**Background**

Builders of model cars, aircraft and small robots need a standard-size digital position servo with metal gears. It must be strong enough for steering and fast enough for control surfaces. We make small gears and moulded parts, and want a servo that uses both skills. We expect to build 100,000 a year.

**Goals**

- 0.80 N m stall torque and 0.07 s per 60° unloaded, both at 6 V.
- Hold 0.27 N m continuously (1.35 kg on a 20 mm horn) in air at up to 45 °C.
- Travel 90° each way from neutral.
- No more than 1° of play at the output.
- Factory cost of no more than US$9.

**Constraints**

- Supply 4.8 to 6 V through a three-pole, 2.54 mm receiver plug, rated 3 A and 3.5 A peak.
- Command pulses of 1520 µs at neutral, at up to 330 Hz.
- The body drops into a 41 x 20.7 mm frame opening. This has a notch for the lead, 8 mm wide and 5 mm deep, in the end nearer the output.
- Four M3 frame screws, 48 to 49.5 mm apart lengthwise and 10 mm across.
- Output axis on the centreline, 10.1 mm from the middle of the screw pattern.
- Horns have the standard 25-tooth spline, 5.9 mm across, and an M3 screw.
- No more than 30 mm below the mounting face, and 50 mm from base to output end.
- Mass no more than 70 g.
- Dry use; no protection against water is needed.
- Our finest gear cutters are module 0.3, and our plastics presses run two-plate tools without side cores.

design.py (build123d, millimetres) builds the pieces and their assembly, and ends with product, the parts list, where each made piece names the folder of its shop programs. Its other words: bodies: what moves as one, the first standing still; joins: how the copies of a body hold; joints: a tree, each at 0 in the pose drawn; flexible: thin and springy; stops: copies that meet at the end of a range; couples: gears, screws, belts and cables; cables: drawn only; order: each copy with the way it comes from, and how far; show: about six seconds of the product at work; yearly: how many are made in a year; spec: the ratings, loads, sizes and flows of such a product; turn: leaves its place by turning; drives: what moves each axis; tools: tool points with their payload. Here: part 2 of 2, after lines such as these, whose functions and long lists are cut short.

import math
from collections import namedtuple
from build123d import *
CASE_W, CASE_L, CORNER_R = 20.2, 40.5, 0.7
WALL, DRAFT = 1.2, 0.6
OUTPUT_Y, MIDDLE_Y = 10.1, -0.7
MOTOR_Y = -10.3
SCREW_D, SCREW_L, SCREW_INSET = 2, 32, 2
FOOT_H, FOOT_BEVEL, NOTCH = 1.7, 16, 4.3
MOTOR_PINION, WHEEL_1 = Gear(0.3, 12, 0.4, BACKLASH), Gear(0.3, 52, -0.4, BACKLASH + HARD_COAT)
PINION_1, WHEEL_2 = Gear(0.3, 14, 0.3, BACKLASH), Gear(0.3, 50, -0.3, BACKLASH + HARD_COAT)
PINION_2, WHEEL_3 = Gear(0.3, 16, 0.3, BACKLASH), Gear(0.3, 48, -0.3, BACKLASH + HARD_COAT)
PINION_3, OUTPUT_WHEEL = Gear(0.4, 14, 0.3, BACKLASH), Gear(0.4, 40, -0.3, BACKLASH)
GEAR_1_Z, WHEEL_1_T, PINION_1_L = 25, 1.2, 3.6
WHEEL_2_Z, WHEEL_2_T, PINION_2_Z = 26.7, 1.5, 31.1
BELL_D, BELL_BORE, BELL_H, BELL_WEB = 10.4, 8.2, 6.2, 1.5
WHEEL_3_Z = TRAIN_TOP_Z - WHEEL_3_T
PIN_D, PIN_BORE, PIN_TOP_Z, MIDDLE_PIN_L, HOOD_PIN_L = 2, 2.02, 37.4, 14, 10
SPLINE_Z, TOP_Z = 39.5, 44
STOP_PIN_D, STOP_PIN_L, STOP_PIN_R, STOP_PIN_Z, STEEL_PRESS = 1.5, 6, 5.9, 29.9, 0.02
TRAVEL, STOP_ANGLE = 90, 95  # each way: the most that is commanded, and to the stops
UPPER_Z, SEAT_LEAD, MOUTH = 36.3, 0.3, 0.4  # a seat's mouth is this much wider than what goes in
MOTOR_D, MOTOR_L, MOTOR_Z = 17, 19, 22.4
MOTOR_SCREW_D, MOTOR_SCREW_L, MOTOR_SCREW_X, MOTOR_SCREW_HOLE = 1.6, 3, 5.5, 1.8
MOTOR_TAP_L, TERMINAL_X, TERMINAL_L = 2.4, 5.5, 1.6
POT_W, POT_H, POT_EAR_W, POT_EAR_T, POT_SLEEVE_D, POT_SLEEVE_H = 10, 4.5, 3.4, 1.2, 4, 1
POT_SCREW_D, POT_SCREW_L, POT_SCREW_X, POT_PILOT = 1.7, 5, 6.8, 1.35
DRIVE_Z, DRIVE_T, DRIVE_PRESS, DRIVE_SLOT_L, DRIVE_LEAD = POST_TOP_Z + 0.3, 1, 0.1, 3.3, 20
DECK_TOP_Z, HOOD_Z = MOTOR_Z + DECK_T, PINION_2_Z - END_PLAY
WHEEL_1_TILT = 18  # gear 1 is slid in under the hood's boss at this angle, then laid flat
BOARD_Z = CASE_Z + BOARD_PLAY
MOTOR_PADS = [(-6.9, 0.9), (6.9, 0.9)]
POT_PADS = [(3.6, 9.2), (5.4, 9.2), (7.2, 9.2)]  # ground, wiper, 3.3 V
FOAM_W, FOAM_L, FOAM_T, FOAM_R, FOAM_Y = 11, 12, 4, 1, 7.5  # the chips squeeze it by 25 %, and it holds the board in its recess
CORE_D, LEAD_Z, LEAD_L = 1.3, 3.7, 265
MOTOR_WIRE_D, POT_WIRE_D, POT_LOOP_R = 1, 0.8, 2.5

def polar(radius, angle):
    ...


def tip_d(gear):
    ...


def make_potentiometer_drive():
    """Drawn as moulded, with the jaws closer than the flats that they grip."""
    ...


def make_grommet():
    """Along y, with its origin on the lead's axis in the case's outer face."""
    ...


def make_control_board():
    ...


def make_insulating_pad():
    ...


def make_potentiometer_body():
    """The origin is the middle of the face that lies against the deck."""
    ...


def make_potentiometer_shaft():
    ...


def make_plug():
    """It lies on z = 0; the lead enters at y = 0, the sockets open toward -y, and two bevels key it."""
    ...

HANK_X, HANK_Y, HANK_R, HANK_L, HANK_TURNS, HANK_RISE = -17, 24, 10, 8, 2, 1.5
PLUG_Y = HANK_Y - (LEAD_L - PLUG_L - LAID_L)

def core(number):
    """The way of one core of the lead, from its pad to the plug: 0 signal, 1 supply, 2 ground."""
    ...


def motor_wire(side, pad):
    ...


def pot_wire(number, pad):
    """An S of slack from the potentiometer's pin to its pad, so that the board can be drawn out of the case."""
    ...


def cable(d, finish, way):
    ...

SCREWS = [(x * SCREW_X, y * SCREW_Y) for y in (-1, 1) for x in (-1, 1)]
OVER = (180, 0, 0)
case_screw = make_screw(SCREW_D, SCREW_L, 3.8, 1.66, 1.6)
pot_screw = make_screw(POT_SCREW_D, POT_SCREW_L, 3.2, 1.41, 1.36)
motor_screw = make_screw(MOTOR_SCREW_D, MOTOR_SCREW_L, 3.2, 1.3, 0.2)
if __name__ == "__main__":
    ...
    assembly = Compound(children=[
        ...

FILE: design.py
        Location((0, OUTPUT_Y, MOTOR_Z)) * make_potentiometer_body(),  # Potentiometer body-1
        Location((0, OUTPUT_Y, MOTOR_Z)) * make_potentiometer_shaft(),  # Potentiometer shaft-1
        Location((0, OUTPUT_Y, DRIVE_Z)) * make_potentiometer_drive(),  # Potentiometer drive-1
        Location((0, 0, BOARD_Z)) * make_control_board(),  # Control board-1
        Location((0, FOAM_Y, WALL)) * make_insulating_pad(),  # Insulating pad-1
        Location((0, CASE_L / 2, LEAD_Z)) * make_grommet(),  # Grommet-1
        Location((HANK_X, PLUG_Y, 0)) * make_plug(),  # Plug-1
        *[Location((side * MOTOR_SCREW_X, MOTOR_Y, DECK_TOP_Z)) * motor_screw for side in (-1, 1)],  # Motor screw
        *[Location((side * POT_SCREW_X, OUTPUT_Y, MOTOR_Z - POT_EAR_T), OVER) * pot_screw for side in (-1, 1)],  # Potentiometer screw
        *[Location((x, y, FOOT_H), OVER) * case_screw for x, y in SCREWS],  # Case screw
    ])

UP, DOWN = [0, 0, 1], [0, 0, -1]
NYLON = {"material": "PA6-GF30", "finish": "#1d1f22 plastic"}
WHEEL_ALLOY = {"material": "aluminium 7075-T6", "finish": "#6b6a66 anodised aluminium"}
PINION_STEEL = {"material": "alloy steel 42CrMo4", "finish": "steel"}
MOTOR = {"bought": "brushed DC motor 17 x 19, 6 V, 20000 rpm, 1.75 Ohm, stall 8.7 mN m at 3.4 A", "material": "steel"}
POT = {"bought": "servo potentiometer 5 kOhm, 220 deg, flatted 3 mm shaft", "material": "PBT-GF30", "finish": "black plastic"}
DOWEL = {"material": "bearing steel 100Cr6", "finish": "steel"}
MR106 = {"bought": "ball bearing MR106, open, greased, 6 x 10 x 2.5", "material": "bearing steel 100Cr6", "finish": "steel"}


def hinge(name, y, z, **more):
    return {"name": name, "type": "hinge", "on": "case", "moves": name, "at": [0, y, z], "axis": UP, **more}


def put(copies, way, travel):
    return {"put": copies.split(", "), "from": way, "travel": travel}


def group(name, first, *steps):
    return {"group": name, "steps": [{"put": first.split(", ")}, *steps]}


product = {
    "name": "Digital metal gear servo, standard size, 8 kg cm",
    "yearly": 100000,
    "pieces": {
        "Bottom cover": {"folder": "bottom_cover", **NYLON},
        "Middle case": {"folder": "middle_case", "material": "aluminium 6063-T6", "finish": "#e0203c anodised aluminium"},
        "Gear deck": {"folder": "gear_deck", **NYLON},
        "Top cover": {"folder": "top_cover", **NYLON},
        "Label": {"folder": "label", "material": "PET", "finish": "#f4503a plastic"},
        "Motor pinion": {"folder": "motor_pinion", "material": "brass C360", "finish": "brass"},
        "First wheel": {"folder": "first_wheel", **WHEEL_ALLOY},
        "First pinion": {"folder": "first_pinion", **PINION_STEEL},
        "Second wheel": {"folder": "second_wheel", **WHEEL_ALLOY},
        "Second pinion": {"folder": "second_pinion", **PINION_STEEL},
        "Third wheel": {"folder": "third_wheel", **WHEEL_ALLOY},
        "Third pinion": {"folder": "third_pinion", **PINION_STEEL},
        "Output gear": {"folder": "output_gear", "material": "stainless steel 420", "finish": "stainless steel"},
        "Pin bush": {"folder": "pin_bush", "material": "brass C360", "finish": "brass"},
        "Potentiometer drive": {"folder": "potentiometer_drive", "material": "acetal (POM)", "finish": "white plastic", "flexible": True},
        "Control board": {"folder": "control_board", "material": "FR4", "finish": "green plastic"},
        "Insulating pad": {"folder": "insulating_pad", "material": "foam", "finish": "black foam"},
        "Grommet": {"folder": "grommet", "material": "rubber NBR", "finish": "black rubber"},
        "Motor stator": {**MOTOR, "finish": "zinc steel", "grams": 14.5, "threads": [
            {"male": False, "d": MOTOR_SCREW_D, "pitch": 0.35, "from": [side * MOTOR_SCREW_X, 0, 0], "to": [side * MOTOR_SCREW_X, 0, -MOTOR_TAP_L]}
            for side in (-1, 1)]},
        "Motor rotor": {**MOTOR, "finish": "steel", "grams": 5},
        "Potentiometer body": {**POT, "grams": 1},
        "Potentiometer shaft": {**POT, "grams": 0.15},
        "Upper bearing inner ring": {**MR106, "grams": 0.2},
        "Upper bearing outer ring": {**MR106, "grams": 0.45},
        "Lower bearing inner ring": {**MR106, "grams": 0.2},
        "Lower bearing outer ring": {**MR106, "grams": 0.45},
        "Plug": {"bought": "JR servo plug for DC power and signal, 6 V 3 A, 3.5 A peak, 3 poles at 2.54 mm, crimped on a 26 AWG lead",
                 "material": "PA6", "finish": "black plastic", "grams": 0.6},
        "Stop pin": {"bought": f"hardened dowel pin ISO 8734 {STOP_PIN_D} m6 x {STOP_PIN_L}, 60 HRC", **DOWEL},
        "Middle pin": {"bought": f"hardened dowel pin ISO 8734 {PIN_D} m6 x {MIDDLE_PIN_L}, 60 HRC", **DOWEL},
        "Hood pin": {"bought": f"hardened dowel pin ISO 8734 {PIN_D} m6 x {HOOD_PIN_L}, 60 HRC", **DOWEL},
        "Motor screw": {"bought": f"ISO7045 M{MOTOR_SCREW_D}x{MOTOR_SCREW_L}"},  # with a locking patch on its thread
        "Potentiometer screw": {"bought": f"TAPPING {POT_SCREW_D}x{POT_SCREW_L}"},
        "Case screw": {"bought": f"TAPPING {SCREW_D}x{SCREW_L}", "finish": "blackened steel"},
    },
    "bodies": {
        "case": ["Bottom cover-1"],
        "output": ["Output gear-1", "Stop pin-1", "Upper bearing inner ring-1", "Lower bearing outer ring-1",
                   "Potentiometer drive-1", "Potentiometer shaft-1"],
        "gear 3": ["Third wheel-1", "Third pinion-1"],
        "gear 2": ["Second wheel-1", "Second pinion-1"],
        "gear 1": ["First wheel-1", "First pinion-1"],
        "rotor": ["Motor rotor-1", "Motor pinion-1"],
    },
    "joins": [
        ["Motor pinion-1", "Motor rotor-1", "press"],
        ["First pinion-1", "First wheel-1", "press"],
        ["Second pinion-1", "Second wheel-1", "press"],
        ["Third pinion-1", "Third wheel-1", "press"],
        ["Stop pin-1", "Output gear-1", "press"],
        ["Potentiometer drive-1", "Output gear-1", "press"],
        ["Potentiometer drive-1", "Potentiometer shaft-1", "clamp"],
        ["Lower bearing inner ring-1", "Gear deck-1", "press"],
        ["Hood pin-1", "Gear deck-1", "press"],
        ["Upper bearing outer ring-1", "Top cover-1", "press"],  # on crush ribs
        ["Pin bush-1", "Gear deck-1", "press"],
        ["Pin bush-2", "Top cover-1", "press"],
        ["Pin bush-3", "Top cover-1", "press"],
        ["Label-1", "Top cover-1", "glue"],
        ["Insulating pad-1", "Bottom cover-1", "glue"],
    ],
    "joints": [
        hinge("output", OUTPUT_Y, UPPER_Z, range=[-STOP_ANGLE, STOP_ANGLE]),
        hinge("gear 3", MIDDLE_Y, WHEEL_3_Z),
        hinge("gear 2", MOTOR_Y, WHEEL_2_Z + BELL_H),
        hinge("gear 1", MIDDLE_Y, GEAR_1_Z + WHEEL_1_T),
        hinge("rotor", MOTOR_Y, MOTOR_Z),
    ],
    "stops": [{"joint": "output", "at": end, "between": ["Stop pin-1", "Top cover-1"]} for end in (-STOP_ANGLE, STOP_ANGLE)],
    "couples": [
        {"follows": "gear 3", "drive": "output", "ratio": -OUTPUT_WHEEL.teeth / PINION_3.teeth, "between": ["Third pinion-1", "Output gear-1"]},
        {"follows": "gear 2", "drive": "gear 3", "ratio": -WHEEL_3.teeth / PINION_2.teeth, "between": ["Second pinion-1", "Third wheel-1"]},
        {"follows": "gear 1", "drive": "gear 2", "ratio": -WHEEL_2.teeth / PINION_1.teeth, "between": ["First pinion-1", "Second wheel-1"]},
        {"follows": "rotor", "drive": "gear 1", "ratio": -WHEEL_1.teeth / MOTOR_PINION.teeth, "between": ["Motor pinion-1", "First wheel-1"]},
    ],
    "drives": [{"joint": "output", "by": ["Motor stator-1", "Motor rotor-1"], "rated": 0.27, "peak": 0.8, "speed": 857, "brake": False}],
    "tools": [{"on": "Output gear-1", "at": [0, OUTPUT_Y, TOP_Z], "payload_kg": 1.35}],
    # Supply: 4.8 to 6 V, 3.2 A at stall, from the receiver through the plug and the red and brown cores to J1.
    # Logic: 3.3 V, 10 mA, from regulator U2, for controller U1 and the potentiometer.
    # Command: pulses of 1520 us at neutral, up to 330 Hz, on the orange core to U1.
    # Motor: H-bridge Q1 to Q4, two wires from J2. Potentiometer: three wires to J3, its wiper to U1's converter.
    # There is no brake and no stop button: pulling the plug cuts the drive.
    "cables": [
        *[cable(CORE_D, finish, core(k)) for k, finish in enumerate(("#ff9a2e plastic", "#e02a30 plastic", "#5a3226 plastic"))],
        *[cable(MOTOR_WIRE_D, finish, motor_wire(side, pad)) for side, pad, finish in zip((-1, 1), MOTOR_PADS, ("red plastic", "black plastic"))],
        *[cable(POT_WIRE_D, finish, pot_wire(k, POT_PADS[k])) for k, finish in enumerate(("black plastic", "white plastic", "red plastic"))],
    ],
    "order": [
        group("motor", "Motor stator-1, Motor rotor-1", put("Motor pinion-1", UP, 5)),
        group("gear 1", "First wheel-1", put("First pinion-1", UP, 5)),
        group("gear 2", "Second wheel-1", put("Second pinion-1", UP, 5)),
        group("gear 3", "Third wheel-1", put("Third pinion-1", DOWN, 5)),
        group("output", "Output gear-1", put("Stop pin-1", UP, 16), put("Potentiometer drive-1", DOWN, 9)),
        group("top", "Top cover-1", put("Pin bush-2, Pin bush-3", DOWN, 12),
              put("Upper bearing inner ring-1, Upper bearing outer ring-1", DOWN, 14)),
        group("bottom", "Bottom cover-1", put("Insulating pad-1", UP, 8)),
        {"put": ["Gear deck-1"]},
        put("Pin bush-1, Hood pin-1", UP, 10),
        put("@motor", DOWN, 10),
        put("Motor screw-1, Motor screw-2", UP, 12),
        put("Potentiometer body-1, Potentiometer shaft-1", DOWN, 34),  # set to mid-travel, with its three wires already soldered on
        put("Potentiometer screw-1, Potentiometer screw-2", DOWN, 26),
        put("Middle case-1", DOWN, 22),
        {"put": ["@gear 1"], "turn": {"at": [0, MIDDLE_Y - tip_d(WHEEL_1) / 2, GEAR_1_Z + WHEEL_1_T], "axis": [1, 0, 0], "angle": WHEEL_1_TILT},
         "path": [[0, *polar(2, math.radians(WHEEL_1_TILT))], [0, 0, 14]]},
        put("Middle pin-1", UP, 15),
        put("@gear 2", UP, 12),
        put("Lower bearing inner ring-1, Lower bearing outer ring-1", UP, 12),
        put("@output", UP, 12),
        put("@gear 3", UP, 17),
        put("@top", UP, 19),  # meshes and pins are greased first; the grease is not drawn
        # The servo is turned over. The lead, with its grommet, and the potentiometer's wires are soldered to the board outside the case;
        # the motor's two wires follow when the board lies in its recess, where pads and terminals face up
        put("Control board-1", DOWN, 8),
        put("Grommet-1", DOWN, 8),
        put("Plug-1", DOWN, 5),
        put("@bottom", DOWN, 8),
        put("Case screw-1, Case screw-2, Case screw-3, Case screw-4", DOWN, 36),
        put("Label-1", UP, 8),
    ],
    "show": [
        {"move": {"output": 60}, "seconds": 1},
        {"move": {"output": -60}, "seconds": 1.5},
        {"move": {"output": TRAVEL}, "seconds": 1.2},
        {"move": {"output": -TRAVEL}, "seconds": 1.5},
        {"move": {"output": 0}, "seconds": 0.8},
    ],
    "spec": {
        "grams": 62,
        "volts": 6,
        "watts": 19.5,
        "mates": [["Output gear-1", "M3"]],
        "loads": [{"joint": "output", "newton_metres": 0.8},
                  {"on": "Output gear-1", "newtons": 40, "way": [1, 0, 0], "at": [0, OUTPUT_Y, TOP_Z - 2]}],
    },
}
